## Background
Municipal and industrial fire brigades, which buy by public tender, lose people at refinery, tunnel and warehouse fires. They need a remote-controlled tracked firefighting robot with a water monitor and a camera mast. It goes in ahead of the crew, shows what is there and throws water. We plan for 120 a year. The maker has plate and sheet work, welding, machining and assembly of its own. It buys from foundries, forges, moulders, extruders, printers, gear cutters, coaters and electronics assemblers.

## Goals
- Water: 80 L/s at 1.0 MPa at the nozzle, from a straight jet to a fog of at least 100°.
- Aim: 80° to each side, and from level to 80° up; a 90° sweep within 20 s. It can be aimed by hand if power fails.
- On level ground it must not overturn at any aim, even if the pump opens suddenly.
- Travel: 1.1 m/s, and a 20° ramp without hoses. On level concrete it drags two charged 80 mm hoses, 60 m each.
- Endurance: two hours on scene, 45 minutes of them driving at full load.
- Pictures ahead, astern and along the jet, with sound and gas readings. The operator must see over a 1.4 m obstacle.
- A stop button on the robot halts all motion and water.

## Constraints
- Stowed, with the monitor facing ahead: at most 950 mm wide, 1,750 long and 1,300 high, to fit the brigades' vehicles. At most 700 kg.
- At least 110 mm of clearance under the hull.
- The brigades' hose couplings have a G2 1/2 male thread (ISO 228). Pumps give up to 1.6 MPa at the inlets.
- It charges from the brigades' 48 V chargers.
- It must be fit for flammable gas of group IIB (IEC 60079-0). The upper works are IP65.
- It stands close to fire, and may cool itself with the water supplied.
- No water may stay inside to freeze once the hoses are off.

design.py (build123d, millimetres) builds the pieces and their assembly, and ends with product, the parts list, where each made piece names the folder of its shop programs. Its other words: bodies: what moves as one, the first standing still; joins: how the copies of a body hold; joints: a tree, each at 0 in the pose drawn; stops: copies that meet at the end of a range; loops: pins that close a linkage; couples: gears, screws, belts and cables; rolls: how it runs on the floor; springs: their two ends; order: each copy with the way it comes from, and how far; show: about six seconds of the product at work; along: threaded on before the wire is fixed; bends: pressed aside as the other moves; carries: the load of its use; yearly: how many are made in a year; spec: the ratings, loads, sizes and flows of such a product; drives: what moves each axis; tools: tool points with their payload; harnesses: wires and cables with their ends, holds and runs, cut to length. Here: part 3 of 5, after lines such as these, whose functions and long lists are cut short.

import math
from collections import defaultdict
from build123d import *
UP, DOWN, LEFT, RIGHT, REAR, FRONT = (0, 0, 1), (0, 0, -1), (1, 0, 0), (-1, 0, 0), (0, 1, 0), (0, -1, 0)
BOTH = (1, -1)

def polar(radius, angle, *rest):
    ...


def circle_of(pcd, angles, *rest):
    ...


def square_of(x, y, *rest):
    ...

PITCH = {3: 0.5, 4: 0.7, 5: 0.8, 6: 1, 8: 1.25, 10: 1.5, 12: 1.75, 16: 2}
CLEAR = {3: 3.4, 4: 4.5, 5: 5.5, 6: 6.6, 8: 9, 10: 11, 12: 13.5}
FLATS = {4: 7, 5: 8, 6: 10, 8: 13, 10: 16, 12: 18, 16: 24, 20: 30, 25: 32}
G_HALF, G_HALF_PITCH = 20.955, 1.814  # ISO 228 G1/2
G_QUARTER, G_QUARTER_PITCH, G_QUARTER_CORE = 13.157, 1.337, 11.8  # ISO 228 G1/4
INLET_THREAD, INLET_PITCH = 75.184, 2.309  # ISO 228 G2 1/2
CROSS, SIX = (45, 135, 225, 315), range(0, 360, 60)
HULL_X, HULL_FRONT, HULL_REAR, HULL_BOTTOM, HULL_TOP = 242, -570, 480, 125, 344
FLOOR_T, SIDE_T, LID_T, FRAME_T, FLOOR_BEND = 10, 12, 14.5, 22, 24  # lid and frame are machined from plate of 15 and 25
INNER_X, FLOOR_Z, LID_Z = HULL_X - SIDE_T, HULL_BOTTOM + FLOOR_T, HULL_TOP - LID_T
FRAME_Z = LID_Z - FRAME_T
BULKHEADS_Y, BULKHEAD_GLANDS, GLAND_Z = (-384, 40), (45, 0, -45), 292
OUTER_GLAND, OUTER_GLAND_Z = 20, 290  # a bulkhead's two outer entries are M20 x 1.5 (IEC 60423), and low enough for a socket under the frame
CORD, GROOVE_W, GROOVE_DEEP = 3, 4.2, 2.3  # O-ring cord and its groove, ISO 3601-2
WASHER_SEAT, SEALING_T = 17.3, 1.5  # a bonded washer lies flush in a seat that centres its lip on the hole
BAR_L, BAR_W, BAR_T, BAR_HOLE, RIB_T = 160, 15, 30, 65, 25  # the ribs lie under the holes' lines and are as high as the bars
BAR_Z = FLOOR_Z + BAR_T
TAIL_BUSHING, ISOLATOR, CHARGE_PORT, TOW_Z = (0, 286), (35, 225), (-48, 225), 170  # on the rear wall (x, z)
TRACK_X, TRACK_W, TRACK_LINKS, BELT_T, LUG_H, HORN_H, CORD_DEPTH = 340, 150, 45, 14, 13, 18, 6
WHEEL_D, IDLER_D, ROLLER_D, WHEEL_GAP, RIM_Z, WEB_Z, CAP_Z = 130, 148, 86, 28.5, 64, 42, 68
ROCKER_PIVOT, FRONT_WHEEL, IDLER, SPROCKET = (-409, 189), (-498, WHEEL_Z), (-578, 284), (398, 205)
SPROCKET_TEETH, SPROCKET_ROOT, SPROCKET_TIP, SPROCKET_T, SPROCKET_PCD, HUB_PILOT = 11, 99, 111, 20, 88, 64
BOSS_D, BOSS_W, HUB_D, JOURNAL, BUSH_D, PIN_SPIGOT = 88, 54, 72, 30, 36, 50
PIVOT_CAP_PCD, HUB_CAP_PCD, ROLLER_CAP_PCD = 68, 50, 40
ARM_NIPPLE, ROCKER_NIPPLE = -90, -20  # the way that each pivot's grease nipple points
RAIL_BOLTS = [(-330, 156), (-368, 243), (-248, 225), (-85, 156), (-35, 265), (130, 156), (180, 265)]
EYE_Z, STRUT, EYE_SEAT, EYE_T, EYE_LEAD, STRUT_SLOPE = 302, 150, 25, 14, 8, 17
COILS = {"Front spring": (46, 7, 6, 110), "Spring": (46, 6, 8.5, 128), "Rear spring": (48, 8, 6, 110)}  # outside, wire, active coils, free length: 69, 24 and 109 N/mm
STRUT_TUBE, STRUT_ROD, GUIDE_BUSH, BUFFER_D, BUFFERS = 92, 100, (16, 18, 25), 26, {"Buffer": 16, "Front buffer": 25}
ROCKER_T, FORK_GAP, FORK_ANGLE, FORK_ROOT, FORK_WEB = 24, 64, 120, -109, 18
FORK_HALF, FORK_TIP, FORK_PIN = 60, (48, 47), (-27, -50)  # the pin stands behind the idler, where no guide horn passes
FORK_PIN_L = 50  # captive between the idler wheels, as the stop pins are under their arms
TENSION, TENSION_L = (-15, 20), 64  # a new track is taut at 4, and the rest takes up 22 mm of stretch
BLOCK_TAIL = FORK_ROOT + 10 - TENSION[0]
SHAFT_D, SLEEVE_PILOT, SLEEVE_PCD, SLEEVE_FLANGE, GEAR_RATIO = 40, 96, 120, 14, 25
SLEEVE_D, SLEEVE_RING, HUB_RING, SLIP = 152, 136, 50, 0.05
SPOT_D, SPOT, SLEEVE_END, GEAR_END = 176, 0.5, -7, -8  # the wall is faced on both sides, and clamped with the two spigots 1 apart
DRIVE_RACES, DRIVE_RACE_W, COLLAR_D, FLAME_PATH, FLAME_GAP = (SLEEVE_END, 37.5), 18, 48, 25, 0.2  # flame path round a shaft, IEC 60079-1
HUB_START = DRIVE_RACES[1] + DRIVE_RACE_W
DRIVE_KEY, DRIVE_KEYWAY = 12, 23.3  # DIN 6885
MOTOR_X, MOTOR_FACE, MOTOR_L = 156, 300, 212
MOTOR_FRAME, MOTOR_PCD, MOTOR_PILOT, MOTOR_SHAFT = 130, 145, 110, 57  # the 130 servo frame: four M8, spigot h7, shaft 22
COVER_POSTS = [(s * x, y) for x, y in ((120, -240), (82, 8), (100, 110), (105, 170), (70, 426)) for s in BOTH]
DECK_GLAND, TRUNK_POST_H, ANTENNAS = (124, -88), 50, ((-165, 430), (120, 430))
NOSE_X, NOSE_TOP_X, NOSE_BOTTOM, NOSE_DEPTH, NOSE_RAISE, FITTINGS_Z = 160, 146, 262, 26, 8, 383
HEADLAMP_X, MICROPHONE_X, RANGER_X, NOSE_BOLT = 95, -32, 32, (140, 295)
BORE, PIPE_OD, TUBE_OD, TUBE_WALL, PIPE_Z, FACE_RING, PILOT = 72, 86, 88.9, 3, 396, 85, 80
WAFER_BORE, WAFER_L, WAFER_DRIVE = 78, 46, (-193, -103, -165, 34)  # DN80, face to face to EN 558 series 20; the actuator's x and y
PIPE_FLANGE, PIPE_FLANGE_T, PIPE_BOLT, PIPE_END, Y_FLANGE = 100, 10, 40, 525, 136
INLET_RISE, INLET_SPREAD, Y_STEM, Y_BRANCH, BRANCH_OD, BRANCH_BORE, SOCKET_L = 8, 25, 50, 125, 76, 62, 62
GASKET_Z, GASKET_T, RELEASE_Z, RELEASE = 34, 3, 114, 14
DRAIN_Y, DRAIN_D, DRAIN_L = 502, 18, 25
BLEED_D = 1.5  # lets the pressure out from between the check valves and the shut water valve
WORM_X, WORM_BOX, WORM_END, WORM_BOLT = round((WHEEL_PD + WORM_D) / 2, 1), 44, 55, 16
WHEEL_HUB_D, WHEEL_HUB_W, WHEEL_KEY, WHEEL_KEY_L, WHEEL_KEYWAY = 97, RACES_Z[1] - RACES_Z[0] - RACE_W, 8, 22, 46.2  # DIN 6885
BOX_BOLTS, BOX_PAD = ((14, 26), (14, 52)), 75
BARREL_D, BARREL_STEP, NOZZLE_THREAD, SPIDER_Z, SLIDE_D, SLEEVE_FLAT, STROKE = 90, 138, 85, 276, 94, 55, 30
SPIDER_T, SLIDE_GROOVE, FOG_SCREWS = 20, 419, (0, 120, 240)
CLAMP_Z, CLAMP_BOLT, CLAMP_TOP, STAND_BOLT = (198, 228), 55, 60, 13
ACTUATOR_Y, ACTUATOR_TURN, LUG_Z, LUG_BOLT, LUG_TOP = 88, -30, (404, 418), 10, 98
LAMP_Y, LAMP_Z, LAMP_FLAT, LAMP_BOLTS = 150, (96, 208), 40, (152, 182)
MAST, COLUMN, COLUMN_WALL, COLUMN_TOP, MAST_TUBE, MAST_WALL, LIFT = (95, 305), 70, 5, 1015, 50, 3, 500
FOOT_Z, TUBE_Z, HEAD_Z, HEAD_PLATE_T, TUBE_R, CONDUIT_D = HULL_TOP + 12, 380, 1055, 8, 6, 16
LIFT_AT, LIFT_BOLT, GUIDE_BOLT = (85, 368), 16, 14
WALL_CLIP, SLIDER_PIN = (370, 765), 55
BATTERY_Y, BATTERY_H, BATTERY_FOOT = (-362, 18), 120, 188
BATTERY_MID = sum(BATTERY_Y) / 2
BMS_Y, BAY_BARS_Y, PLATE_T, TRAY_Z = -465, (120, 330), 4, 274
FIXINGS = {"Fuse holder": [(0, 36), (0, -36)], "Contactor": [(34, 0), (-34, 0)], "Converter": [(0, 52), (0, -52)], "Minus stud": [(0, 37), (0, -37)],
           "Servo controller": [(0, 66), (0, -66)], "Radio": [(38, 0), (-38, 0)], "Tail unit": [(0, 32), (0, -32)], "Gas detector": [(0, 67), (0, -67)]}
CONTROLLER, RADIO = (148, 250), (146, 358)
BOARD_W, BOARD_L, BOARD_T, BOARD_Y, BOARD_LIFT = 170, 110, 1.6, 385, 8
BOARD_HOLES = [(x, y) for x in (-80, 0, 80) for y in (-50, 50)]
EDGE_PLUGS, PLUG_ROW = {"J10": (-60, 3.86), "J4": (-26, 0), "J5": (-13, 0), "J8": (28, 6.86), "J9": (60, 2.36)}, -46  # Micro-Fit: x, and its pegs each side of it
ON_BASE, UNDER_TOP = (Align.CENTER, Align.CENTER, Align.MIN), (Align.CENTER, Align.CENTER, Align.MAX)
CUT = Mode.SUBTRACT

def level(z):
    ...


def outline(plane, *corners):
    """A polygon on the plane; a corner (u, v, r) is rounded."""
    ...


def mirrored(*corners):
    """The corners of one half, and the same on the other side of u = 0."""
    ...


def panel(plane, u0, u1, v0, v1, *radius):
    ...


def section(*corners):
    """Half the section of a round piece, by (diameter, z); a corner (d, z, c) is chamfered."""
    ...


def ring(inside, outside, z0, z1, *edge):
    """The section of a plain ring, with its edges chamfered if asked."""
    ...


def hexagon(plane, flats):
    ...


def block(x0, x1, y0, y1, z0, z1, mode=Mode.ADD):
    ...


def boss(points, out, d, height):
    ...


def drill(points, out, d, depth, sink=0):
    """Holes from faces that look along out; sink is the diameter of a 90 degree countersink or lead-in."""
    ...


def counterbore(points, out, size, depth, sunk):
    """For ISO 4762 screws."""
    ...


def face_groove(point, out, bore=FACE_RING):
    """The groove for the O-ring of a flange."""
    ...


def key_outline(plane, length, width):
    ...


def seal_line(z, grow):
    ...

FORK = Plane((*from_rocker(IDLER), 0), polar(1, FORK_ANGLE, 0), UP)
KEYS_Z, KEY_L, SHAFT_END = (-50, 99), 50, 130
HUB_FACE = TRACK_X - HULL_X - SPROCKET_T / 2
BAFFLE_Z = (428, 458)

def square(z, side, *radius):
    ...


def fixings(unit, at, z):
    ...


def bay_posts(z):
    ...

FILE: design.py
def make_tray():
    with BuildPart() as part:
        extrude(outline(Plane.XY, *mirrored((98, 316, 10), (98, 144, 10), (54, 144, 8), (54, BAY_BARS_Y[0] - 12, 8), (114, BAY_BARS_Y[0] - 12, 8), (114, 136, 8), (196, 136, 8), (196, 442, 20))), PLATE_T)
        drill(bay_posts(PLATE_T), UP, CLEAR[6], PLATE_T)
        for s in BOTH:
            drill(fixings("Servo controller", (s * CONTROLLER[0], CONTROLLER[1]), PLATE_T) + fixings("Radio", (s * RADIO[0], RADIO[1]), PLATE_T), UP, 4, PLATE_T)
        drill([(x, BOARD_Y + y, PLATE_T) for x, y in BOARD_HOLES], UP, 3, PLATE_T)
    return part.part


def make_control_board():
    with BuildPart() as part:
        Box(BOARD_W, BOARD_L, BOARD_T, align=ON_BASE)
        drill([(*p, BOARD_T) for p in BOARD_HOLES], UP, 3.2, BOARD_T)
        drill(sorted({(x + s * peg, PLUG_ROW - 4.32, BOARD_T) for x, peg in EDGE_PLUGS.values() for s in BOTH}), UP, 3, BOARD_T)
    return part.part


# ---------------------------------------------------------------- standard parts

def shank(size, length):
    tip = min(0.12 * size, 0.6)
    return [(0, -length), (size, -length, tip)]


def socket_screw(profile, top, key, depth):
    with BuildPart() as part:
        revolve(section(*profile, (0, top)), Axis.Z)
        extrude(hexagon(level(top), key), -depth, mode=CUT)
    return part.part


def make_cap_screw(size, length):
    head, key = {3: (5.5, 2.5), 4: (7, 3), 5: (8.5, 4), 6: (10, 5), 8: (13, 6), 10: (16, 8)}[size]
    return socket_screw([*shank(size, length), (size, 0), (head, 0), (head, size, size / 10)], size, key, 0.55 * size)


def make_countersunk_screw(size, length):
    return socket_screw([*shank(size, length), (size, -0.62 * size), (2.24 * size, 0)], 0, {8: 5, 10: 6}[size], 0.44 * size)


def make_button_screw(size, length):
    head, key = {5: (9.5, 3), 6: (10.5, 4)}[size]
    top = 0.55 * size
    return socket_screw([*shank(size, length), (size, 0), (head, 0), (head, 0.15 * top), (0.9 * head, 0.4 * top), (1.3 * key, top)], top, key, 0.6 * top)


def make_shoulder_screw():
    return socket_screw([*shank(8, 38), (8, -25), (9.97, -25), (9.97, 0), (16, 0), (16, 7, 0.7)], 7, 5, 4)


def make_hex_bolt(size, length):
    with BuildPart() as part:
        revolve(section(*shank(size, length), (size, 0), (0, 0)), Axis.Z)
        extrude(hexagon(Plane.XY, FLATS[size]), {8: 5.3, 10: 6.4, 12: 7.5}[size])
    return part.part


def make_nut(size, height):
    with BuildPart() as part:
        extrude(hexagon(Plane.XY, FLATS[size]), height)
        drill([(0, 0, height)], UP, size, height)
    return part.part


def make_dome_nut():
    with BuildPart() as part:
        extrude(hexagon(Plane.XY, FLATS[12]), 9.6)
        revolve(outline(Plane.XZ, (0, 9), (8.55, 9), (8.55, 24, 8), (0, 24)), Axis.Z)
        drill([(0, 0, 0)], DOWN, 12, 14.4)
    return part.part


def make_eye_bolt():
    """DIN 580 M10."""
    with BuildPart() as part:
        revolve(section(*shank(10, 17), (10, 0), (25, 0), (25, 6), (14, 9), (0, 9)), Axis.Z)
        with Locations(Plane((0, 0, 22.5), UP, LEFT)):
            Torus(17.5, 4.9)
    return part.part


def make_grease_nipple():
    """DIN 71412 A M6."""
    with BuildPart() as part:
        revolve(section(*shank(6, 5.5), (6, 3), (4.5, 5), (4.5, 6), (6.5, 7), (6.5, 8), (4, 10), (0, 10)), Axis.Z)
        extrude(hexagon(Plane.XY, 7), 3)
    return part.part


def make_spacer(size, flats, length, stud):
    with BuildPart() as part:
        extrude(hexagon(Plane.XY, flats), length)
        boss([(0, 0, 0)], DOWN, size, stud)
        drill([(0, 0, length)], UP, size, 2.2 * size)
    return part.part


def make_dowel(d, length):
    with BuildPart() as part:
        revolve(section((0, 0), (d, 0, d / 10), (d, length, d / 10), (0, length)), Axis.Z)
    return part.part


def make_key(width, height, length):
    with BuildPart() as part:
        extrude(key_outline(Plane((0, 0, 0), REAR, LEFT), length, width), height)
    return part.part


def make_race(seat, split, width):
    with BuildPart() as part:
        revolve(section((seat, 0, 0.6), (split, 0, 0.6), (split, 0.3 * width), (split + 4, 0.4 * width), (split + 4, 0.6 * width), (split, 0.7 * width), (split, width, 0.6), (seat, width, 0.6)), Axis.Z)
    return part.part


def make_ring(inside, outside, width):
    """A bearing's ring, or a lip seal."""
    with BuildPart() as part:
        revolve(ring(inside, outside, 0, width, 0.6), Axis.Z)
    return part.part


def make_washer(inside, outside, thickness):
    with BuildPart() as part:
        revolve(ring(inside, outside, 0, thickness), Axis.Z)
    return part.part


def make_o_ring(bore):
    with BuildPart() as part:
        Torus((bore + CORD) / 2, CORD / 2)
    return part.part


def make_lid_seal():
    with BuildPart() as part:
        path = seal_line(0, 0).wire()
        with BuildSketch(Plane(path @ 0, z_dir=path % 0)):
            Circle(CORD / 2)
        sweep(path=path)
    return part.part


def make_gland(thread, cable, inside=8):
    flats, top = {12: (15, 22), 16: (19, 25), 20: (24, 32), 25: (28, 28)}[thread]
    with BuildPart() as part:
        extrude(hexagon(Plane.XY, flats), 3.5)
        revolve(section((0, -inside), (thread, -inside), (thread, 5.5), (flats + 1.8, 5.5), (flats + 1.8, top, 3), (0, top)), Axis.Z)
        drill([(0, 0, top)], UP, cable, top + inside)
    return part.part


def make_cable_clip(d):
    """A cushioned P-clip: its screw on z, its cable along y."""
    with BuildPart() as part:
        block(-6, 14, -6, 6, 0, 2)
        boss([(14, -6, d / 2 + 2.5)], REAR, d + 5, 12)
        drill([(14, 6, d / 2 + 2.5)], REAR, d, 12)
        drill([(0, 0, 2)], UP, CLEAR[5], 2)
    return part.part


# ---------------------------------------------------------------- bought units

GEAR_INPUT, GEAR_FACE = (MOTOR_FACE - SPROCKET[0], 0, MOTOR_X - HULL_X), SPOT - SIDE_T
GEAR_BOLTS = [(GEAR_INPUT[0], u, GEAR_INPUT[2] + v) for u, v in circle_of(MOTOR_PCD, CROSS)]


def make_gearbox():
    half, (face, _, axis) = MOTOR_FRAME / 2, GEAR_INPUT
    with BuildPart() as part:
        extrude(square(GEAR_FACE, MOTOR_FRAME, 14), axis - half - GEAR_FACE)
        boss([GEAR_INPUT], LEFT, 104, -face - half)
        extrude(panel(Plane.YZ.offset(face), -half, half, axis - half, axis + half, 10), 20)
        boss([(0, 0, GEAR_FACE)], UP, SLEEVE_PILOT - 0.1, GEAR_END - GEAR_FACE)
        drill([(0, 0, GEAR_END)], UP, 56, 4)
        drill([(0, 0, GEAR_END - 4)], UP, 64, 108)
        drill([GEAR_INPUT], RIGHT, 44, -face)
        drill([GEAR_INPUT], RIGHT, MOTOR_PILOT, 6, MOTOR_PILOT + 2)
        drill(circle_of(SLEEVE_PCD, CROSS, GEAR_FACE), UP, 10, 20)
        drill(GEAR_BOLTS, RIGHT, 8, 20)
    return part.part


def make_gearbox_output():
    with BuildPart() as part:
        revolve(section((SHAFT_D, -119.8), (63.8, -119.8), (63.8, GEAR_END - 4.1), (55.8, GEAR_END - 4.1), (55.8, GEAR_END), (SHAFT_D, GEAR_END)), Axis.Z)
        block(0, DRIVE_KEYWAY, -DRIVE_KEY / 2, DRIVE_KEY / 2, -120, GEAR_END, CUT)
    return part.part


def make_gearbox_input():
    with BuildPart() as part:
        revolve(section((0, -MOTOR_SHAFT - 2), (22, -MOTOR_SHAFT - 2), (22, -5.2), (43.8, -5.2), (43.8, GEAR_INPUT[0] + 32.2), (0, GEAR_INPUT[0] + 32.2)), Axis.Z)
        block(0, 13.8, -3, 3, -MOTOR_SHAFT - 2, 0, CUT)
    return part.part


def make_drive_motor():
    with BuildPart() as part:
        extrude(square(0, MOTOR_FRAME, 10), 24)
        revolve(section((0, 24), (128, 24), (128, 140, 2), (120, 140), (120, MOTOR_L, 5), (0, MOTOR_L)), Axis.Z)
        block(-36, 36, 40, 100, MOTOR_L - 40, MOTOR_L)
        boss([(0, 0, 0)], DOWN, MOTOR_PILOT - 0.03, 5)
        revolve(section((0, -5), (30.1, -5), (30.1, 30), (70, 30), (70, 130), (0, 130)), Axis.Z, mode=CUT)
        drill(circle_of(MOTOR_PCD, CROSS, 24), UP, CLEAR[8], 24)
    return part.part


def make_drive_rotor():
    with BuildPart() as part:
        revolve(section((0, -MOTOR_SHAFT), (22, -MOTOR_SHAFT, 1), (22, -5), (30, -5), (30, 30.2), (69, 30.2), (69, 129.8), (0, 129.8)), Axis.Z)
        block(0, 13.5, -3, 3, 3 - MOTOR_SHAFT, -14)
    return part.part


GEARMOTOR_H = 46


def make_gearmotor():
    """A right-angle head on the worm's end, with its motor along x."""
    half, mid = WORM_BOX / 2, GEARMOTOR_H / 2
    with BuildPart() as part:
        extrude(panel(Plane.XY, -half, 80, -half, half, 6), GEARMOTOR_H)
        boss([(0, 0, 0)], DOWN, 31.9, 3)
        revolve(Plane((0, 0, mid), REAR, LEFT) * section((0, 80), (56, 80, 2), (56, 92, 1), (52, 92), (52, 176), (55, 176), (55, 194, 4), (0, 194)), Axis((0, 0, mid), LEFT))
        boss([(64, 0, 0)], DOWN, 13, 10)
        drill([(0, 0, -3)], DOWN, 24, 3)
        drill([(0, 0, 3.8)], DOWN, 24, 28.2)
        drill([(0, 0, GEARMOTOR_H)], UP, 12.2, GEARMOTOR_H)
        drill(square_of(WORM_BOLT, WORM_BOLT, GEARMOTOR_H), UP, CLEAR[4], GEARMOTOR_H)
    return part.part


def make_gearmotor_output():
    """Takes the worm's flat; a ratchet on its hexagon turns the axis without power."""
    with BuildPart() as part:
        revolve(section((10.05, 4), (23.8, 4), (23.8, 31.8), (12, 31.8), (12, GEARMOTOR_H + 2), (0, GEARMOTOR_H + 2), (0, 27), (10.05, 27)), Axis.Z)
        block(4.05, 6, -4, 4, 4, 27)
        extrude(hexagon(level(GEARMOTOR_H + 2), 10), 10)
    return part.part


def actuator_rod(d, length):
    """From its piston at z = 0 to a tapped end."""
    with BuildPart() as part:
        revolve(section((0, 0), (d + 7.8, 0), (d + 7.8, 20), (d, 20), (d, length, 0.5), (0, length)), Axis.Z)
        drill([(0, 0, length)], UP, {12: 6, 20: 8}[d], 16)
    return part.part


JET_CASE, JET_ROD, LIFT_CASE, LIFT_ROD = 144, 70, 590, 655


def make_nozzle_actuator():
    with BuildPart() as part:
        extrude(square(0, 36, 8), JET_CASE)
        boss([(0, 0, 0)], DOWN, 10, 13)
        boss([(18, 0, JET_CASE - 14)], LEFT, 11, 14)
        end = LUG_Z[0] - CLAMP_Z[1] - JET_ROD
        revolve(section((0, end - STROKE), (20, end - STROKE), (20, end + 20), (12.2, end + 20), (12.2, JET_CASE), (0, JET_CASE)), Axis.Z, mode=CUT)
    return part.part


def make_nozzle_actuator_rod():
    return actuator_rod(12, JET_ROD)


def make_mast_actuator():
    with BuildPart() as part:
        extrude(panel(Plane.XY, -28, 36, -22, 22, 8), 70)
        boss([(0, 0, 0)], UP, 36, LIFT_CASE)
        boss([(22, 0, 0)], UP, 30, 170)
        start = HEAD_Z - FOOT_Z - LIFT_ROD
        revolve(section((0, start), (28, start), (28, start + 20 + LIFT), (20.2, start + 20 + LIFT), (20.2, LIFT_CASE), (0, LIFT_CASE)), Axis.Z, mode=CUT)
        drill([(s * LIFT_BOLT, 0, 0) for s in BOTH], DOWN, 8, 18)
    return part.part


def make_mast_actuator_rod():
    return actuator_rod(20, LIFT_ROD)


BOX_FRONT, BOX_W, NIPPLE = 105, 62, 10
BOX_SCREWS = [(x, z) for x in (34, 80) for z in (8, BOX_W - 8)]
BOX_OUTLETS = {"trunk": ((92, 108, BOX_W), UP), "camera": ((95, 85, BOX_W), UP), "nozzle": ((76, 85, BOX_W), UP), "pan": ((30, 100, 0), DOWN),
               "tilt": ((BOX_FRONT, 88, 14), LEFT), "lamp": ((BOX_FRONT, 88, 46), LEFT)}


def make_junction_box():
    with BuildPart() as part:
        extrude(outline(Plane.XY, (-10, BOX_PAD, 3), (BOX_FRONT, BOX_PAD, 3), (BOX_FRONT, 114, 5), (88, 130, 5), (4, 130, 5), (-10, 116, 5)), BOX_W)
        for name, (spot, out) in BOX_OUTLETS.items():
            boss([spot], out, 23 if name == "trunk" else 13, NIPPLE)
        counterbore([(x, 130, z) for x, z in BOX_BOLTS], REAR, 5, 130 - BOX_PAD, 13)
        drill([(x, 130, z) for x, z in BOX_SCREWS], REAR, 8, 2.5)
        boss([(x, 127.5, z) for x, z in BOX_SCREWS], REAR, 7, 2)
    return part.part


def make_camera():
    with BuildPart() as part:
        revolve(section((0, -46), (52, -46, 2), (52, 4), (45.5, 4), (45.5, 7), (24, 7), (20, 5), (0, 5)), Axis.Z)
    return part.part


def make_lamp_module():
    with BuildPart() as part:
        revolve(section((0, -40), (64, -40, 2), (64, 0), (43.5, 0), (43.5, 3), (0, 3)), Axis.Z)
    return part.part


def make_headlamp():
    with BuildPart() as part:
        revolve(section((0, -30), (30, -30, 1), (30, 2), (24, 2), (20, 0), (12, 3), (0, 3)), Axis.Z)
    return part.part


def make_fitting(thread, inside, d, outside):
    """A sensor, socket or bushing that screws into a wall up to its shoulder."""
    with BuildPart() as part:
        revolve(section((0, -inside), (thread, -inside, 1), (thread, 0), (d, 0), (d, outside, 1.5), (0.7 * d, outside), (0.7 * d, outside - 2), (0, outside - 2)), Axis.Z)
    return part.part


def make_antenna():
    with BuildPart() as part:
        revolve(section((0, -10), (12, -10), (12, 0), (16, 0), (16, 22, 3), (8, 22), (8, 250), (12, 250), (12, 290), (3, 300), (3, 660), (0, 660)), Axis.Z)
    return part.part


def make_hose_inlet():
    """The male half of a Machino coupling of size 75 (JIS B 9911), for 80 mm hose; the two doors of its check valve stand open."""
    seat, nose = GASKET_Z + GASKET_T - 0.5, RELEASE_Z + 18 + RELEASE
    with BuildPart() as part:
        revolve(section((BRANCH_BORE, seat), (INLET_THREAD, seat, 1.2), (INLET_THREAD, SOCKET_L), (92, SOCKET_L, 1), (92, 76, 2), (82, 76), (82, 96), (86, 96), (86, 104), (80, 104), (80, RELEASE_Z),
                        (76, RELEASE_Z), (76, nose), (82, nose), (82, 165, 3), (BRANCH_BORE + 6, 165, 1), (BRANCH_BORE + 6, 110), (BRANCH_BORE, 100)), Axis.Z)
        block(-33, 33, -3, 3, 66, 96)
        drill([(0, 3, 80)], REAR, BLEED_D, 6)
    return part.part


def make_release_ring():
    """Pushed toward the hose, it lifts the coupling's pawls."""
    with BuildPart() as part:
        revolve(section((76.2, 0), (94, 0, 1.5), (94, 8, 1.5), (82, 8), (82, 18, 1.5), (76.2, 18)), Axis.Z)
    return part.part


def make_drain_socket():
    with BuildPart() as part:
        revolve(ring(G_QUARTER, DRAIN_D, -DRAIN_L, 0), Axis.Z)
    return part.part


def quarter_inch_unit(flats, d, length):
    with BuildPart() as part:
        revolve(section((0, -11), (G_QUARTER, -11, 1), (G_QUARTER, 8), (d, 8), (d, length, 1.5), (0, length)), Axis.Z)
        extrude(hexagon(Plane.XY, flats), 8)
    return part.part


def make_drain_valve():
    """Shut by the water's pressure; it opens when the hoses come off."""
    return quarter_inch_unit(17, 16, 22)


def make_pressure_transmitter():
    return quarter_inch_unit(27, 26, 60)


def make_water_valve():
    """A wafer butterfly valve, clamped between riser and feed pipe, with its actuator beside the riser."""
    x0, x1, y0, y1 = WAFER_DRIVE
    with BuildPart() as part:
        extrude(panel(Plane.XZ, -PIPE_FLANGE / 2 - 3, PIPE_FLANGE / 2 + 3, -PIPE_FLANGE / 2, PIPE_FLANGE / 2, 8), WAFER_L / 2, both=True)
        boss([(0, 0, 0)], RIGHT, 24, -x1)
        boss([(x1, 0, 0)], LEFT, 60, 2)
        extrude(panel(Plane.YZ.offset(x0), y0, y1, -48, 32, 16), x1 - x0)
        drill([(0, WAFER_L / 2, 0)], REAR, WAFER_BORE, WAFER_L)
        drill([(x, WAFER_L / 2, z) for x, z in square_of(PIPE_BOLT, PIPE_BOLT)], REAR, CLEAR[8], WAFER_L)
        drill([(WAFER_BORE / 2 + 8.1, 0, 0)], LEFT, 12.1, WAFER_BORE / 2 + 8.2 - x1)
        face_groove((0, WAFER_L / 2, 0), REAR)
    return part.part


def make_water_valve_disc():
    with BuildPart() as part:
        with Locations(Plane.XZ):
            Cylinder(WAFER_BORE / 2, 6)
        Sphere(WAFER_BORE / 2 - 0.02, mode=Mode.INTERSECT)
        boss([(WAFER_DRIVE[1], 0, 0)], LEFT, 12, WAFER_BORE / 2 + 8 - WAFER_DRIVE[1])
    return part.part


VALVE_H, BALL_Z = 78, 30


def make_spray_valve():
    with BuildPart() as part:
        revolve(section((14, -12), (G_HALF, -12, 1), (G_HALF, 0), (30, 0), (30, 12), (36, 16), (36, 44), (30, 48), (30, VALVE_H), (G_HALF, VALVE_H), (G_HALF, VALVE_H - 15), (14, VALVE_H - 15)), Axis.Z)
        boss([(10, 0, BALL_Z)], LEFT, 20, 36)
        drill([(46, 0, BALL_Z)], LEFT, 9.1, 46)
        with Locations((0, 0, BALL_Z)):
            Sphere(12.1, mode=CUT)
        for y, z in ((4, 4), (-8, -8)):  # the lever's stops
            block(44, 51, y, y + 4, BALL_Z + z, BALL_Z + z + 4)
    return part.part


def make_spray_valve_ball():
    with BuildPart() as part:
        Sphere(12)
        boss([(0, 0, 0)], LEFT, 9, 46)
        boss([(46, 0, 0)], LEFT, 8, 12)
        block(46.3, 50, -4, 4, 0, 62)
        drill([(0, 0, 13)], UP, 14, 26)
    return part.part


def eared_unit(unit, width, length, height, studs=()):
    """A cased unit with an ear for each fixing screw, and terminal studs (x, y) on top."""
    with BuildPart() as part:
        extrude(panel(Plane.XY, -width / 2, width / 2, -length / 2, length / 2, 4), height)
        for x, y in FIXINGS[unit]:
            extrude(panel(Plane.XY, min(x, 0) - 6, max(x, 0) + 6, min(y, 0) - 6, max(y, 0) + 6, 3), 4)
        drill(fixings(unit, (0, 0), 4), UP, CLEAR[4], 4)
        if studs:
            boss([(*p, height) for p in studs], UP, 6, 12)
    return part.part


FUSE_STUDS, CONTACTOR_STUDS, MINUS_STUDS, ISOLATOR_STUDS = ((0, -18), (0, 18)), ((0, 15), (15, -13), (-15, -13)), ((0, -21), (9, 20), (-9, 20), (-9, -2)), (-20, 0, 20)
FUSE_H, CONTACTOR_H, MINUS_H, CONVERTER_H, CONTROLLER_SIZE, RADIO_SIZE = 22, 56, 36, 30, (84, 120, 34), (64, 44, 26)


def make_fuse_holder():
    with BuildPart() as part:
        add(eared_unit("Fuse holder", 30, 60, FUSE_H, FUSE_STUDS))
        block(-8, 8, -9, 9, FUSE_H, FUSE_H + 8)
    return part.part


def make_contactor():
    return eared_unit("Contactor", 54, 54, CONTACTOR_H, CONTACTOR_STUDS)


def make_minus_stud():
    return eared_unit("Minus stud", 36, 60, MINUS_H, MINUS_STUDS)


def make_servo_controller():
    width, length, height = CONTROLLER_SIZE
    with BuildPart() as part:
        add(eared_unit("Servo controller", width, length, height))
        with Locations((0, 0, height)), GridLocations(9, 1, width // 9 - 1, 1):
            Box(5, length, 8, mode=CUT)
    return part.part


def make_converter():
    return eared_unit("Converter", 64, 92, CONVERTER_H)


def make_radio():
    with BuildPart() as part:
        add(eared_unit("Radio", *RADIO_SIZE))
        boss([(22, RADIO_SIZE[1] / 2, 12)], REAR, 6, 6)
    return part.part


def make_gas_detector():
    return eared_unit("Gas detector", 40, 120, 44)


def make_stop_button():
    with BuildPart() as part:
        add(eared_unit("Tail unit", 52, 52, 66))
        revolve(outline(Plane.XZ, (0, 66), (13, 66), (13, 82), (21, 82), (21, 96, 9), (0, 96)), Axis.Z)
    return part.part


def make_beacon():
    with BuildPart() as part:
        add(eared_unit("Tail unit", 52, 52, 66))
        revolve(outline(Plane.XZ, (0, 66), (22, 66), (22, 124, 16), (0, 124)), Axis.Z)
    return part.part


ISOLATOR_NECK = 22


def make_isolator():
    """Behind the wall; its stainless neck screws through it, and is the spindle's flame path, 32 long."""
    with BuildPart() as part:
        extrude(panel(level(-FLOOR_T), -30, 30, -22, 22, 8), -40)
        boss([(0, 0, -FLOOR_T)], UP, 25, FLOOR_T + ISOLATOR_NECK)
        boss([(x, 22, -38) for x in ISOLATOR_STUDS], REAR, 6, 12)
        revolve(section((0, -FLOOR_T - 6), (16, -FLOOR_T - 6), (16, -FLOOR_T), (12.1, -FLOOR_T), (12.1, ISOLATOR_NECK), (0, ISOLATOR_NECK)), Axis.Z, mode=CUT)
        for x, y in ((4, 4), (-8, -8)):  # the handle's stops
            block(x, x + 4, y, y + 4, ISOLATOR_NECK, ISOLATOR_NECK + 4)
    return part.part


def make_isolator_handle():
    inside, top = -FLOOR_T - 0.1, ISOLATOR_NECK
    with BuildPart() as part:
        revolve(section((0, inside - 5.8), (15.8, inside - 5.8), (15.8, inside), (12, inside), (12, top - 0.1), (8, top - 0.1), (8, top + 8), (0, top + 8)), Axis.Z)
        block(-4, 4, 0, 11, top + 0.2, top + 26)
        block(-4, 4, -11, 0, top + 5, top + 26)
    return part.part


BATTERY_STUD_Y = -50


def make_battery():
    half = (BATTERY_Y[1] - BATTERY_Y[0]) / 2
    with BuildPart() as part:
        extrude(panel(Plane.XY, -180, 180, -half, half, 8), BATTERY_H)
        block(-197, 197, -80, 80, 0, 4)
        drill(square_of(BATTERY_FOOT, BAR_HOLE, 4), UP, CLEAR[6], 4)
        boss([(x, BATTERY_STUD_Y - BATTERY_MID, BATTERY_H) for x in BULKHEAD_GLANDS[::2]], UP, 8, 16)
        block(25, 65, 30 - half, 60 - half, BATTERY_H, BATTERY_H + 26)
    return part.part


def make_battery_manager():
    with BuildPart() as part:
        extrude(panel(Plane.XY, -55, 55, -45, 45, 6), 50)
        block(-75, 75, -12, 12, 0, 4)
        drill([(s * BAR_HOLE, 0, 4) for s in BOTH], UP, CLEAR[6], 4)
    return part.part


# ---------------------------------------------------------------- list of pieces

YELLOW, GREY, DARK, GOLD, BLACK, BRIGHT = "#f2b816 paint", "#8f969a paint", "#38393c paint", "#c6a266 paint", "#1c1c1e paint", "aluminium"
GOLD_DYED, BLACK_DYED = "#c6a266 anodised", "#1c1c1e anodised"
S235, S355, C45, INOX, ALLOY, SHEET, CAST = "mild steel S235", "structural steel S355", "steel C45", "stainless steel 304", "aluminium 6061-T6", "aluminium 5052-H32", "aluminium A356"


def thread(male, d, pitch, start, end):
    start, end = ((0, 0, p) if isinstance(p, (int, float)) else p for p in (start, end))
    return {"male": male, "d": d, "pitch": pitch, "from": start, "to": end}


def made(material, finish, *threads):
    return {"material": material, "finish": finish} | ({"threads": threads} if threads else {})


def bought(name, finish, material, grams, *threads):
    return {"bought": name, "finish": finish, "material": material, "grams": grams} | ({"threads": threads} if threads else {})


GEARBOX = "bevel-helical gearbox 25:1, 500 N m, hollow output 40"
MOTOR = "brushless servo motor 48 V 2 kW 3000 rpm with brake and encoder"
GEARMOTOR = "flameproof DC motor 24 V 60 W with right-angle gear head 60 rpm 6.5 N m, override hexagon and multi-turn absolute RS485 encoder"
JET_ACTUATOR = "flameproof linear actuator 24 V 20 W 600 N stroke 30 with end switches"
LIFT_ACTUATOR = "flameproof linear actuator 24 V 50 W 500 N stroke 500 with end switches"
VALVE, SWITCH = "ball valve G1/2 PN25", "battery isolator switch 60 V 200 A with flameproof stainless operator M25 (Ex db IIB, IP67) and auxiliary stud fused 30 A"
WATER_VALVE = "wafer butterfly valve DN80 PN25 for four-bolt flanges, with flameproof positioning actuator 24 V 15 W 30 N m, shut by its spring in 3 s, set point 0 to 10 V"
INLET = f"fire hose inlet PN25, Machino 75 male to G2 1/2, with release ring and built-in check valve with {BLEED_D} mm bleed holes"

PIECES = {
    "Hull floor": made(S355, GREY), "Hull side": made(S355, GREY), "Bulkhead": made(S355, GREY), "Hull frame": made(S355, GREY),
    "Floor bar": made(S235, GREY), "Tow eye": made(S355, GREY), "Lid": made(S355, GREY), "Floor rib": made(S355, GREY), "Blind boss": made(S235, GREY),
    **{name: made("steel DC01", YELLOW) for name in ("Bonnet", "Bonnet panel", "Front deck", "Middle deck", "Tail deck", "Left flank", "Right flank")},
    "Trunk post": made(ALLOY, BLACK_DYED, thread(True, 25, 1.5, -2, -9), thread(False, 25, 1.5, TRUNK_POST_H, TRUNK_POST_H - 11)),
    "Cover post": made(ALLOY, BRIGHT, thread(True, 8, 1.25, -3, -11)),
    "Nose panel": made(CAST, YELLOW, *[thread(False, 36, 1.5, (s * HEADLAMP_X, FITTINGS_Z, NOSE_DEPTH + NOSE_RAISE), (s * HEADLAMP_X, FITTINGS_Z, NOSE_DEPTH)) for s in BOTH]),
    "Headlamp bezel": made(INOX, "stainless steel", thread(True, 36, 1.5, -2.5, -12)),
    "Tail plate": made(INOX, YELLOW), "Pipe keeper": made(INOX, YELLOW), "Antenna post": made(INOX, YELLOW, thread(True, 16, 1.5, -3, -12)),
    "Rail": made(S355, DARK), "Pivot pin": made(S355, DARK), "Pivot bush": made("phosphor bronze", "bronze"),
    "Pivot washer": made(C45, "zinc steel"), "Pivot cap": made(S235, GOLD),
    "Swing arm": made("cast steel", "#a8966e paint"), "Rear arm": made("cast steel", "#a8966e paint"), "Rocker": made("cast steel", "#7d7565 paint"),
    "Idler block": made(C45, DARK, thread(False, 12, 1.75, (BLOCK_TAIL, 0, 0), (-24, 0, 0))), "Tension screw": made(C45, "zinc steel", thread(True, 12, 1.75, 14, TENSION_L), thread(True, 10, 1.5, 1 - FORK_WEB, -FORK_WEB - 11)),
    "Spring tube": made(C45, BLACK), "Spring rod": made(INOX, "stainless steel"), **{name: made("spring steel", BLACK) for name in COILS},
    "Long bracket": made(ALLOY, GOLD_DYED), "Short bracket": made(ALLOY, GOLD_DYED), "Roller post": made(ALLOY, GOLD_DYED),
    "Road wheel": made(C45, GOLD), "Idler wheel": made(C45, "#c2ab88 paint"), "Return roller": made(C45, GOLD),
    "Wheel axle": made(C45, "zinc steel", *[thread(True, 20, 1.5, s * WEB_Z, s * (WEB_Z + 12)) for s in BOTH]),
    "Roller axle": made(C45, "zinc steel", *[thread(True, 16, 1.5, s * WEB_Z, s * (WEB_Z + 12)) for s in BOTH]),
    "Hub nut": made(S235, "#a8966e paint", thread(False, 20, 1.5, WEB_Z, WEB_Z + 14.5)), "Roller nut": made(S235, "#a8966e paint", thread(False, 16, 1.5, WEB_Z, WEB_Z + 14.5)),
    "Hub cap": made(S235, GOLD), "Roller cap": made(S235, GOLD),
    "Drive sleeve": made(S355, DARK), "Drive shaft": made("alloy steel 42CrMo4", "blackened steel"), "Sprocket hub": made(C45, "#55565a paint"),
    "Flame bush": made("phosphor bronze", "bronze"), "Shaft washer": made(C45, "zinc steel"), "Sprocket": made("wear steel 450 HB", "#55565a paint"),
    "Riser block": made(CAST, BLACK), "Feed pipe": made(INOX, YELLOW), "Pipe flange": made(INOX, YELLOW), "Y piece": made(CAST, "#45484e paint"),
    "Inlet socket": made(ALLOY, "#45484e paint", thread(False, INLET_THREAD, INLET_PITCH, SOCKET_L - 2, GASKET_Z + 6)),
    "Spindle": made(INOX, "stainless steel", thread(True, 84, 1.5, 75, 83)), "Ring nut": made("phosphor bronze", "bronze", thread(False, 84, 1.5, 0, 8)),
    "Worm wheel": made("phosphor bronze", "bronze"), "Worm": made("alloy steel 42CrMo4", "steel"), "Seal liner": made(INOX, "stainless steel"),
    "Swivel housing": made(ALLOY, YELLOW), "Worm cap": made(ALLOY, BLACK_DYED), "Pan guard": made("steel DC01", YELLOW), "Pan bend": made(CAST, YELLOW), "Tilt flange": made(ALLOY, YELLOW), "Outlet bend": made(CAST, YELLOW),
    "Barrel": made(ALLOY, BLACK_DYED, thread(True, NOZZLE_THREAD, 2, 259, SPIDER_Z)), "Nozzle body": made(ALLOY, BRIGHT, thread(False, NOZZLE_THREAD, 2, 257, SPIDER_Z)),
    "Spider": made(INOX, "stainless steel", thread(False, 12, 1.75, SPIDER_T, 0)),
    "Baffle stem": made(INOX, "stainless steel", thread(True, 12, 1.75, SPIDER_Z + SPIDER_T - 2.7, SPIDER_Z), thread(True, 12, 1.75, BAFFLE_Z[1] - 1, BAFFLE_Z[1] + 11)),
    "Baffle": made(ALLOY, "#45484e anodised"), "Pattern sleeve": made(ALLOY, "#2c2e32 anodised"), "Tooth ring": made(ALLOY, "#85888e anodised"),
    "Bumper": made("rubber EPDM", "black rubber"), "Sleeve lug": made(ALLOY, BLACK_DYED),
    "Camera saddle": made(ALLOY, YELLOW), "Saddle strap": made(ALLOY, YELLOW), "Camera hood": made(ALLOY, YELLOW), "Camera can": made(ALLOY, BRIGHT),
    "Lamp stand": made(ALLOY, BLACK_DYED), "Lamp can": made(ALLOY, BRIGHT, thread(False, 70, 1.5, LAMP_Z[0], LAMP_Z[0] + 13)), "Lamp lid": made(ALLOY, BRIGHT, thread(True, 70, 1.5, 3, 12)),
    "Spray body": made(ALLOY, BLACK_DYED, thread(True, G_HALF, G_HALF_PITCH, -3, -13), thread(False, 6, 1, 116, 106)), "Spray deflector": made(ALLOY, BLACK_DYED, thread(True, 6, 1, -2, -8)),

    "Mast foot": made(ALLOY, GREY), "Mast column": made("aluminium 6063-T6", GREY), "Mast guide": made("acetal (POM)", "#8f969a plastic"),
    "Mast tube": made("aluminium 6063-T6", BRIGHT), "Mast slider": made("acetal (POM)", "white plastic"), "Head plate": made(ALLOY, BRIGHT),
    "Mast conduit": made("aluminium 6063-T6", BRIGHT), "Mast head": made(CAST, GREY),
    "Housing wall": made("steel DC01", YELLOW), "Mast housing": made("steel DC01", YELLOW), "Housing cap": made(ALLOY, GREY),
    "Power plate": made(SHEET, BRIGHT), "Tray post": made(ALLOY, BRIGHT, thread(True, 6, 1, -2, -14)), "Tray": made(SHEET, BRIGHT), "Control board": made("FR4", "green"),

    "Track": bought("rubber track 150x60x45, steel cored, flame retardant", "#2b2c2e rubber", "rubber", 17000),
    "Gearbox": bought(GEARBOX, "#4a6a8a paint", "steel", 11000, *[thread(False, 10, 1.5, p, (*p[:2], p[2] - 20)) for p in circle_of(SLEEVE_PCD, CROSS, GEAR_FACE)],
                      *[thread(False, 8, 1.25, p, (p[0] + 20, *p[1:])) for p in GEAR_BOLTS]),
    "Gearbox output": bought(GEARBOX, "steel", "steel", 2200), "Gearbox input": bought(GEARBOX, "steel", "steel", 700),
    "Drive motor": bought(MOTOR, BLACK, "steel", 9000), "Drive rotor": bought(MOTOR, "steel", "steel", 3000),
    "Gearmotor": bought(GEARMOTOR, BLACK, "aluminium", 1700), "Gearmotor output": bought(GEARMOTOR, "steel", "steel", 80),
    "Nozzle actuator": bought(JET_ACTUATOR, BLACK, "aluminium", 450, thread(True, 10, 1.5, 0, -13)),
    "Nozzle actuator rod": bought(JET_ACTUATOR, "stainless steel", "stainless steel", 70, thread(False, 6, 1, JET_ROD, JET_ROD - 16)),
    "Mast actuator": bought(LIFT_ACTUATOR, BRIGHT, "aluminium", 2000, *[thread(False, 8, 1.25, (s * LIFT_BOLT, 0, 0), (s * LIFT_BOLT, 0, 18)) for s in BOTH]),
    "Mast actuator rod": bought(LIFT_ACTUATOR, "stainless steel", "stainless steel", 550, thread(False, 8, 1.25, LIFT_ROD, LIFT_ROD - 16)),
    "Junction box": bought("flameproof junction box 24 V 10 A, five barrier glands and an M23 socket", YELLOW, "aluminium", 600),
    "Camera": bought("sealed colour camera 12 V 2 W with toughened window", "#15171b plastic", "aluminium", 160),
    "Lamp module": bought("LED spot module 24 V 15 W with glass lens", "#5a6068 plastic", "aluminium", 200),
    "Headlamp": bought("LED lamp insert 24 V 5 W", "#30363c plastic", "aluminium", 40),
    "Range sensor": bought("ultrasonic range sensor M30 12 V 0.5 W", "#3c3a38 paint", "stainless steel", 120, thread(True, 30, 1.5, 0, -30)),
    "Microphone": bought("sealed microphone M18 12 V 0.1 W", "stainless steel", "stainless steel", 50, thread(True, 18, 1.5, 0, -30)),
    "Bushing": bought("potted cable bushing M25", "brass", "brass", 110, thread(True, 25, 1.5, 0, -14)),
    "Charging socket": bought("flameproof interlocked charging socket M25 60 V 30 A (Ex db IIB, IP67), potted, dead until its plug is locked in", BLACK, "brass", 380, thread(True, 25, 1.5, 0, -22)),
    "Antenna": bought("whip antenna with coax lead", BLACK, "stainless steel", 120, thread(True, 12, 1.75, 0, -10)),
    "Hose inlet": bought(INLET, "#2c2e32 anodised", "aluminium", 850, thread(True, INLET_THREAD, INLET_PITCH, SOCKET_L, GASKET_Z + GASKET_T - 0.5)), "Release ring": bought(INLET, "#2c2e32 anodised", "aluminium", 70),
    "Inlet gasket": bought("flat gasket 62x76x3 for G2 1/2", "black rubber", "rubber EPDM", 6),
    "Drain socket": bought("weld-on pipe socket G1/4, EN 10241", YELLOW, INOX, 25, thread(False, G_QUARTER, G_QUARTER_PITCH, 0, -DRAIN_L)),
    "Drain valve": bought("automatic drain valve G1/4 PN25, opens under 0.3 bar", "brass", "brass", 45, thread(True, G_QUARTER, G_QUARTER_PITCH, 0, -11)),
    "Pressure transmitter": bought("flameproof pressure transmitter G1/4, 0 to 25 bar, two-wire 4 to 20 mA, 24 V 0.5 W", "stainless steel", "stainless steel", 160, thread(True, G_QUARTER, G_QUARTER_PITCH, 0, -11)),
    "Water valve": bought(WATER_VALVE, DARK, "aluminium", 4300), "Water valve disc": bought(WATER_VALVE, "stainless steel", "stainless steel", 320),
    "Spray valve": bought(VALVE, "brass", "brass", 330, thread(True, G_HALF, G_HALF_PITCH, 0, -12), thread(False, G_HALF, G_HALF_PITCH, VALVE_H, VALVE_H - 15)),
    "Spray valve ball": bought(VALVE, "stainless steel", "stainless steel", 70),
    "Battery": bought("lithium battery pack 48 V 100 Ah, 13S, with cell protection and thermistors", "#27427a paint", "steel", 40000),
    "Battery manager": bought("battery management unit 13S 48 V 2 W with RS485", BLACK, "aluminium", 500),
    "Gas detector": bought("six-gas detector 12 V 2 W with RS485 and camera terminals", DARK, "aluminium", 450),
    "Fuse holder": bought("fuse 58 V 150 A in holder", "black plastic", "PA6", 110),
    "Contactor": bought("contactor 48 V 200 A with precharge, coil 24 V 4 W", "black plastic", "PA6", 430),
    "Minus stud": bought("busbar block 200 A, four studs", "black plastic", "PA6", 140),
    "Converter": bought("DC/DC converter 48 V to 24 V 300 W with input fuse and loop-through terminals", BRIGHT, "aluminium", 400),
    "Servo controller": bought("servo controller 48 V 50 A, 150 A peak, CAN, brake output", BLACK, "aluminium", 650),
    "Data radio": bought("data radio 12 V 3 W", BRIGHT, "aluminium", 130), "Video radio": bought("video radio 12 V 8 W, three channels and sound", BRIGHT, "aluminium", 140),
    "Stop button": bought("emergency stop switch 24 V 3 A in flameproof box", "#d22a22 plastic", "aluminium", 300),
    "Beacon": bought("flameproof LED beacon 24 V 3 W", "#2038c8 plastic", "PC", 260),
    "Isolator": bought(SWITCH, "stainless steel", "stainless steel", 420, thread(True, 25, 1.5, -FLOOR_T, ISOLATOR_NECK)), "Isolator handle": bought(SWITCH, "#d22a22 paint", "stainless steel", 70),
    "Lid seal": bought("O-ring cord 3, endless", "black rubber", "rubber NBR", 25),
    "Shaft seal": bought("rotary shaft seal 55x72x8", "black rubber", "rubber NBR", 25),
    "Drive bearing inner": bought("ball bearing 6208-2RS 40x80x18", "steel", "steel", 140), "Drive bearing outer": bought("ball bearing 6208-2RS 40x80x18", "steel", "steel", 230),
    "Swivel bearing inner": bought("stainless ball bearing 61917-2RS 85x120x18", "stainless steel", "stainless steel", 240),
    "Swivel bearing outer": bought("stainless ball bearing 61917-2RS 85x120x18", "stainless steel", "stainless steel", 310),
    "Drive key": bought("parallel key DIN 6885 A 12x8x50", "steel", "steel", 40), "Wheel key": bought(f"parallel key DIN 6885 A 8x7x{WHEEL_KEY_L}", "stainless steel", "stainless steel", 9),
    "Shoulder screw": bought("shoulder screw ISO 7379 10x25 M8", "zinc steel", "steel", 30, thread(True, 8, 1.25, -25, -38)),
    "Housing spacer": bought("hexagon spacer M5x56", "zinc steel", "steel", 23, thread(True, 5, 0.8, 0, -8), thread(False, 5, 0.8, 56, 45)),
    "Board spacer": bought("hexagon spacer M3x8", "brass", "brass", 2, thread(True, 3, 0.5, 0, -4), thread(False, 3, 0.5, 8, 1.4)),
    "Deck gland": bought("brass cable gland M25", BLACK, "brass", 70, thread(True, 25, 1.5, 0, -8)),
    **{name: bought(f"flameproof brass barrier gland M{d} (Ex db IIB, IP67), for cable {cable}", BLACK, "brass", grams, thread(True, d, 1.5, 0, -inside))
       for name, d, inside, cable, grams in (("Power gland", OUTER_GLAND, FLOOR_T, "9 to 14", 105), ("Sense gland", OUTER_GLAND, FLOOR_T, "4 to 8", 120), ("Signal gland", 16, 8, "4 to 8", 55))},
    "Gland nut": bought("gland lock nut M25", "brass", "brass", 8, thread(False, 25, 1.5, 0, 4)),
    "Cover washer": bought("large washer ISO 7093 6.4x18x1.6", "stainless steel", "stainless steel", 3),
    "Stop pin": bought("hardened dowel ISO 8734 12x36", "steel", "hardened steel", 32), "Fork pin": bought("hardened dowel ISO 8734 6x50", "steel", "hardened steel", 11),
    "Bracket dowel": bought("hardened dowel ISO 8734 12x36", "steel", "hardened steel", 32),
    "Worm shim": bought("laminated shim ring 24x31.8x1.6, layers of 0.025", "stainless steel", "stainless steel", 3),
    "Swivel stop": bought("hardened stainless dowel ISO 8734 8x20", "stainless steel", "stainless steel", 8),
    "Sealing washer": bought("bonded seal washer M10 10.7x17x1.5", "zinc steel", "steel", 2), "Shaft sealing washer": bought("bonded seal washer M12 12.7x19x1.5", "zinc steel", "steel", 2),
    "Worm bearing inner": bought("angular contact ball bearing 7201 B-2RS 12x32x10", "steel", "steel", 13), "Worm bearing outer": bought("angular contact ball bearing 7201 B-2RS 12x32x10", "steel", "steel", 24),
    "Guide bush": bought("polymer plain bush 16x18x25, ISO 3547", "dark grey plastic", "PA6", 2),
    **{name: bought(f"rubber bump stop 16x{BUFFER_D}x{length}, polyurethane 90 Shore A", "black rubber", "rubber", round(0.4 * length)) for name, length in BUFFERS.items()},
    "Grease nipple": bought("grease nipple DIN 71412 A M6", "zinc steel", "steel", 3, thread(True, 6, 1, 0, -5.5)),
    "Eye bolt": bought("lifting eye bolt DIN 580 M10", "zinc steel", "steel", 110, thread(True, 10, 1.5, 0, -17)),
    "Blanking plug": bought(f"flameproof blanking plug M{OUTER_GLAND} (Ex db IIB, IP67)", "brass", "brass", 40, thread(True, OUTER_GLAND, 1.5, 0, -FLOOR_T)),
    "Cable clip": bought("cushioned P-clip 9", "stainless steel", "stainless steel", 8), "Small clip": bought("cushioned P-clip 6", "stainless steel", "stainless steel", 6),
} | {name: {"bought": standard} for name, standard in {  # the bearings are the sealed kind, 2RS
    "Wheel bearing inner": "BEARING 6205", "Wheel bearing outer": "BEARING 6205", "Roller bearing inner": "BEARING 6003", "Roller bearing outer": "BEARING 6003",
    "Axle nut": "ISO4035 M20x1.5", "Roller axle nut": "ISO4035 M16x1.5", "Spacer nut": "ISO4032 M5", "Bracket washer": "ISO7089 M10",
    "Dome nut": "DIN1587 M12", "Slider pin": f"ISO2338 6x{SLIDER_PIN}", "Lock nut": "ISO4032 M10", "Detector nut": "ISO4032 M4",
    "Conduit gland": "GLAND M12"}.items()
} | {f"{name} ring": {"bought": f"ORING {bore}x3", "material": "rubber EPDM"} for name, bore in (("Flange", FACE_RING), ("Swivel", 77), ("Sleeve", 89), ("Hub", HUB_RING), ("Drive", SLEEVE_RING))}
PIECES["Lid"]["threads"] = [thread(False, d, pitch, (*p, LID_T), (*p, 0)) for spots, d, pitch in ((COVER_POSTS, 8, 1.25), (ANTENNAS, 16, 1.5)) for p in spots]
PIECES["Floor rib"]["threads"] = [thread(False, 6, 1, (y, BAR_Z, RIB_T / 2), (y, BAR_Z - 12, RIB_T / 2)) for y in BAY_BARS_Y]
for piece_name, entry in PIECES.items():
    if "bought" not in entry:
        entry["folder"] = piece_name.lower().replace(" ", "_")


# ---------------------------------------------------------------- where each copy sits, in the order of assembly

PLACES, BODIES, OPEN = defaultdict(list), defaultdict(list, hull=[]), [[]]
JOINS, JOINTS, STOPS, LOOPS, COUPLES, SPRINGS, BENDS, DRIVES = ([] for _ in range(8))
FLIP = Rot(180, 0, 0)
SIDES = {1: "left", -1: "right"}
SCREW_STANDARDS = {"Cap screw": "ISO4762", "Countersunk screw": "ISO10642", "Button screw": "ISO7380", "Hex bolt": "ISO4017"}


def frame(origin, z, x=None):
    return Plane(origin=origin, x_dir=x, z_dir=z).location


def at(place, point=(0, 0, 0)):
    return [round(v, 4) for v in (place * Pos(point)).position]


def way(place, direction=UP):
    return [round(v, 6) for v in (place * Pos(direction)).position - place.position]


def lift(place, z):
    return place * Pos(0, 0, z)


def copy_of(piece, place, body="hull"):
    PLACES[piece].append(place)
    BODIES[body].append(f"{piece}-{len(PLACES[piece])}")
    return BODIES[body][-1]


def step(names, come, travel=60, **more):
    """One step of the order; the first of a group is simply laid down."""
    entry = {"put": list(names)}
    if OPEN[-1]:
        entry |= more if "path" in more or "in_place" in more else {"from": list(come), "travel": travel, **more}
    OPEN[-1].append(entry)
    return names


def put_all(piece, places, body="hull", come=None, travel=60, **more):
    """Copies that come in together, along their own z unless come says otherwise."""
    return step([copy_of(piece, p, body) for p in places], come or way(places[0]), travel, **more)


def put(piece, place, *how, **more):
    return put_all(piece, [place], *how, **more)[0]


def put_unit(parts, come, travel=60, **more):
    return step([copy_of(*p) for p in parts], come, travel, **more)


def begin():
    OPEN.append([])


def bring(group, come, travel=200, **more):
    """Ends the group that was built aside, and puts it in."""
    steps = OPEN.pop()
    step(["@" + group], come, travel, **more)
    OPEN[-1].insert(-1, {"group": group, "steps": steps})


def screws(kind, size, length, place, points, body="hull", out=UP, travel=None, then=None, grade=None):
    """then: the way that they leave once they are out, where the way straight on is closed. grade: the property class of a steel screw; the others are A2-70."""
    piece = f"{kind} M{size}x{length}"
    standard = f"{SCREW_STANDARDS[kind]} M{size}x{length}"
    PIECES[piece] = {"bought": f"{standard} {grade}", "finish": "zinc steel"} if grade else {"bought": standard, "finish": "stainless steel"}
    route = {"path": [way(place, Vector(out) * (length + 1)), then]} if then else {}
    return put_all(piece, [place * frame(p, out) for p in points], body, travel=travel or length + 5, **route)


def join(kind, first, *others):
    JOINS.extend([other, first, kind] for other in others)


def joint(name, on, place, axis=UP, kind="hinge", **more):
    JOINTS.append({"name": name, "type": kind, "on": on, "moves": name, "at": at(place), "axis": way(place, axis), **more})


def bearing(name, place, shaft, housing, travel=60):
    """A bearing between two bodies; gives its inner ring."""
    return put_unit([(f"{name} bearing inner", place, shaft), (f"{name} bearing outer", place, housing)], way(place), travel)[0]


def face_ring(place, body="hull"):
    return put("Flange ring", lift(place, -GROOVE_DEEP / 2), body, travel=10)


def shaft_ring(piece, place, groove, body="hull"):
    return put(piece, lift(place, groove + GROOVE_W / 2), body, in_place="opened")


HERE = Location()
SIDEWAYS = lambda x: frame((x, 0, 0), LEFT, REAR)
REAR_WALL = lambda spot: frame((spot[0], HULL_REAR, spot[1]), REAR, RIGHT)


def weld_bosses(plate, points, out):
    join("weld", plate, *put_all("Blind boss", [frame(p, out) for p in points]))


def fit_hull():  # MIG welded and stress relieved; then the frame is faced and grooved, and the drive seats are faced and bored
    floor = put("Hull floor", HERE)
    weld_bosses(floor, [(s * NOSE_BOLT[0], HULL_FRONT + FLOOR_T, NOSE_BOLT[1]) for s in BOTH], REAR)
    ribs = put_all("Floor rib", [SIDEWAYS(s * BAR_HOLE - RIB_T / 2) for s in BOTH], come=UP, travel=220)
    join("weld", floor, *ribs, *put_all("Floor bar", [Pos(s * BATTERY_FOOT, BATTERY_MID, FLOOR_Z) * Rot(0, 0, 90) for s in BOTH], travel=220))
    walls, sides = put_all("Bulkhead", [frame((0, y, 0), FRONT, LEFT) for y in BULKHEADS_Y], come=UP, travel=220), []
    for s, x in zip(BOTH, (INNER_X, -HULL_X)):
        begin()
        sides.append(put("Hull side", SIDEWAYS(x)))
        weld_bosses(sides[-1], [(s * INNER_X, *p) for p in RAIL_BOLTS], (-s, 0, 0))
        bring(f"{SIDES[s]} side", (s, 0, 0), 60)
    join("weld", floor, *walls, *sides, put("Tow eye", Pos(0, HULL_REAR, TOW_Z), come=REAR))
    join("weld", put("Hull frame", Pos(0, 0, FRAME_Z)), floor, *walls, *sides)  # over each gland's seat the bead is ground back to a leg of 3
    for piece in sides + ribs:
        join("weld", piece, *walls)


def fit_drive(s):
    sprocket, rotor, out = f"{SIDES[s]} sprocket", f"{SIDES[s]} motor", (s, 0, 0)
    wall, face = frame((s * HULL_X, *SPROCKET), out, REAR), frame((s * MOTOR_X, MOTOR_FACE, SPROCKET[1]), FRONT, LEFT)
    begin()
    _, output, pinion = put_unit([("Gearbox", wall), ("Gearbox output", wall, sprocket), ("Gearbox input", face, rotor)], UP)
    motor = put_unit([("Drive motor", face), ("Drive rotor", face, rotor)], FRONT, 70)
    screws("Cap screw", 8, 40, face, circle_of(MOTOR_PCD, CROSS, 24))
    bring(f"{SIDES[s]} drive unit", None, path=[(-s * 8, 0, 0), (0, 0, 30), (-s * 45, 0, 0), (0, -26, 0), (0, 0, 240)])
    begin()
    sleeve = put("Drive sleeve", wall)
    join("press", sleeve, put("Shaft seal", lift(wall, 64) * FLIP, travel=90))
    located = bearing("Drive", lift(wall, HUB_START) * FLIP, sprocket, "hull", 80)
    join("press", sleeve, put("Flame bush", wall, come=way(wall, DOWN)))
    begin()
    join("press", put("Drive shaft", wall, sprocket), located, bearing("Drive", lift(wall, DRIVE_RACES[0] + DRIVE_RACE_W) * FLIP, sprocket, "hull", 110))
    bring(f"{SIDES[s]} drive shaft", way(wall, DOWN), 160)
    put_all("Drive key", [wall * Pos(SHAFT_D / 2 - 5, 0, z) for z in KEYS_Z], sprocket, REAR, 70)
    put("Drive ring", lift(wall, GROOVE_DEEP / 2 - SPOT), come=way(wall, DOWN), travel=100)
    bring(f"{SIDES[s]} sleeve", out, 120)
    put_all("Sealing washer", [wall * Pos(p) for p in circle_of(SLEEVE_PCD, CROSS, SLEEVE_FLANGE)])
    screws("Cap screw", 10, 40, wall, circle_of(SLEEVE_PCD, CROSS, SLEEVE_FLANGE + SEALING_T), travel=70)
    put("Sprocket hub", wall, sprocket, travel=90)
    put("Sprocket", lift(wall, HUB_FACE), sprocket)
    screws("Hex bolt", 10, 35, wall, circle_of(SPROCKET_PCD, SIX, HUB_FACE + SPROCKET_T), sprocket)
    put("Hub ring", lift(wall, SHAFT_END + GROOVE_DEEP / 2), sprocket)
    put("Shaft washer", lift(wall, SHAFT_END), sprocket)
    put("Shaft sealing washer", lift(wall, SHAFT_END + 8), sprocket)
    screws("Hex bolt", 12, 30, wall, [(0, 0, SHAFT_END + 9.5)], sprocket)
    joint(sprocket, "hull", Pos(s * TRACK_X, *SPROCKET), LEFT)
    joint(rotor, "hull", face)
    COUPLES.append({"follows": rotor, "drive": sprocket, "ratio": s * GEAR_RATIO, "between": [pinion, output], "unit": True})
    DRIVES.append({"joint": sprocket, "by": motor, "rated": 147, "peak": 440, "speed": 720, "brake": True})  # 6.4 N m x 25 x 0.92


def track_of(s):
    return f"Track-{BOTH.index(s) + 1}"


def fit_wheels(s, name, carrier, centre, wheel):
    """A pair of wheels, clamped on a live axle against the inner rings of two bearings."""
    body, outer = f"{SIDES[s]} {name}", frame((s * TRACK_X, *centre), (s, 0, 0), REAR)
    inner = outer * FLIP
    kind, seat, nuts, cap, pcd, size = (("Roller", 5, ("Roller nut", "Roller axle nut"), "Roller cap", ROLLER_CAP_PCD, 4) if wheel == "Return roller"
                                        else ("Wheel", BOSS_W / 2 - 15, ("Hub nut", "Axle nut"), "Hub cap", HUB_CAP_PCD, 5))
    begin()
    shaft = put(f"{kind} axle", outer, body)
    join("press", shaft, bearing(kind, lift(inner, seat), body, carrier))
    bring(f"{body} axle", way(inner), 100)
    join("press", shaft, bearing(kind, lift(outer, seat), body, carrier))
    pair = [put(wheel, place, body, travel=80) for place in (inner, outer)]
    join("glue", shaft, put(nuts[0], inner, body), put(nuts[1], lift(outer, WEB_Z), body))
    put(cap, outer, body)
    screws("Cap screw", size, 30, outer, circle_of(pcd, CROSS, CAP_Z - 6), body)
    joint(body, carrier, Pos(s * TRACK_X, *centre), LEFT)
    COUPLES.append({"follows": body, "drive": f"{SIDES[s]} sprocket", "between": [pair[1], f"Sprocket-{BOTH.index(s) + 1}"], "belt": track_of(s)})


def fit_tensioner(s, rocker, fork, arm):
    block_body, screw_body = f"{SIDES[s]} tensioner", f"{SIDES[s]} tension screw"
    seat = fork * frame((FORK_ROOT, 0, 0), LEFT, DOWN)
    screw = put("Tension screw", seat, screw_body, travel=180)
    nut = put("Lock nut", lift(seat, -FORK_WEB) * FLIP, screw_body, path=[way(seat, (0, 0, -12)), (60, 0, 0)])
    slider = put("Idler block", fork, block_body, way(seat), 130)
    pin = put("Fork pin", fork * Pos(*FORK_PIN, -FORK_PIN_L / 2), rocker)
    join("press", arm, pin)
    joint(screw_body, rocker, seat, range=[-360 * t / PITCH[12] for t in TENSION[::-1]], holds_by=[nut, arm])
    joint(block_body, rocker, seat, kind="slide", range=TENSION)
    COUPLES.append({"follows": block_body, "drive": screw_body, "ratio": -PITCH[12] / 360, "between": [slider, screw]})
    fit_wheels(s, "idler", block_body, IDLER, "Idler wheel")


def fit_station(s, k, piece, pivot, wheel, low, high, swing, coil):
    """An arm with its wheels and spring strut, built aside and pushed onto its pin."""
    body, tube_body, rod_body = (f"{SIDES[s]} {name} {k}" for name in ("arm", "spring tube", "spring rod"))
    out, place = (s, 0, 0), frame((s * TRACK_X, *pivot), LEFT, REAR)
    low, high = Vector(s * TRACK_X, *low), Vector(s * TRACK_X, *high)
    foot, top, outer = frame(low, high - low, out), frame(high, low - high, out), frame(at(place), out, REAR)
    begin()
    arm = put(piece, place, body)
    join("press", arm, *[put("Pivot bush", lift(p, BOSS_W / 2), body) for p in (place, place * FLIP)])
    buffer, nipple = ("Front buffer", ROCKER_NIPPLE) if piece == "Rocker" else ("Buffer", ARM_NIPPLE)
    put("Grease nipple", place * frame(polar(BOSS_D / 2, nipple, 0), polar(1, nipple, 0)), body)
    joint(body, "hull", place, range=swing)
    put("Spring rod", foot, rod_body)
    put("Shoulder screw", eye_screw(s, (low.Y, low.Z)), rod_body)
    if piece == "Rocker":
        fit_tensioner(s, body, place * FORK.location, arm)
    fit_wheels(s, f"road wheel {k}", body, wheel, "Road wheel")
    pad, spring = (put(name, lift(foot, EYE_SEAT), on, travel=100) for name, on in ((buffer, rod_body), (coil, tube_body)))
    begin()
    tube = put("Spring tube", top, tube_body)
    join("press", tube, put("Guide bush", lift(top, STRUT_TUBE - GUIDE_BUSH[2]), tube_body))
    bring(tube_body, way(foot), 100)
    BENDS.append([pad, tube])
    bring(body, out, 140)
    put("Pivot washer", lift(outer, BOSS_W / 2 + 2.2))
    screws("Countersunk screw", 10, 25, outer, [(0, 0, BOSS_W / 2 + 10.2)], grade=10.9)
    put("Pivot cap", lift(outer, BOSS_W / 2), body)
    screws("Cap screw", 5, 16, outer, circle_of(PIVOT_CAP_PCD, CROSS, BOSS_W / 2 + 8), body)
    joint(tube_body, "hull", Pos(high), LEFT)
    joint(rod_body, tube_body, top, kind="slide")
    LOOPS.append({"between": [rod_body, body], "at": list(low), "axis": LEFT})
    SPRINGS.append({"copy": spring, "from": [tube_body, at(lift(top, EYE_SEAT))], "to": [rod_body, at(lift(foot, EYE_SEAT))]})
    return body, arm
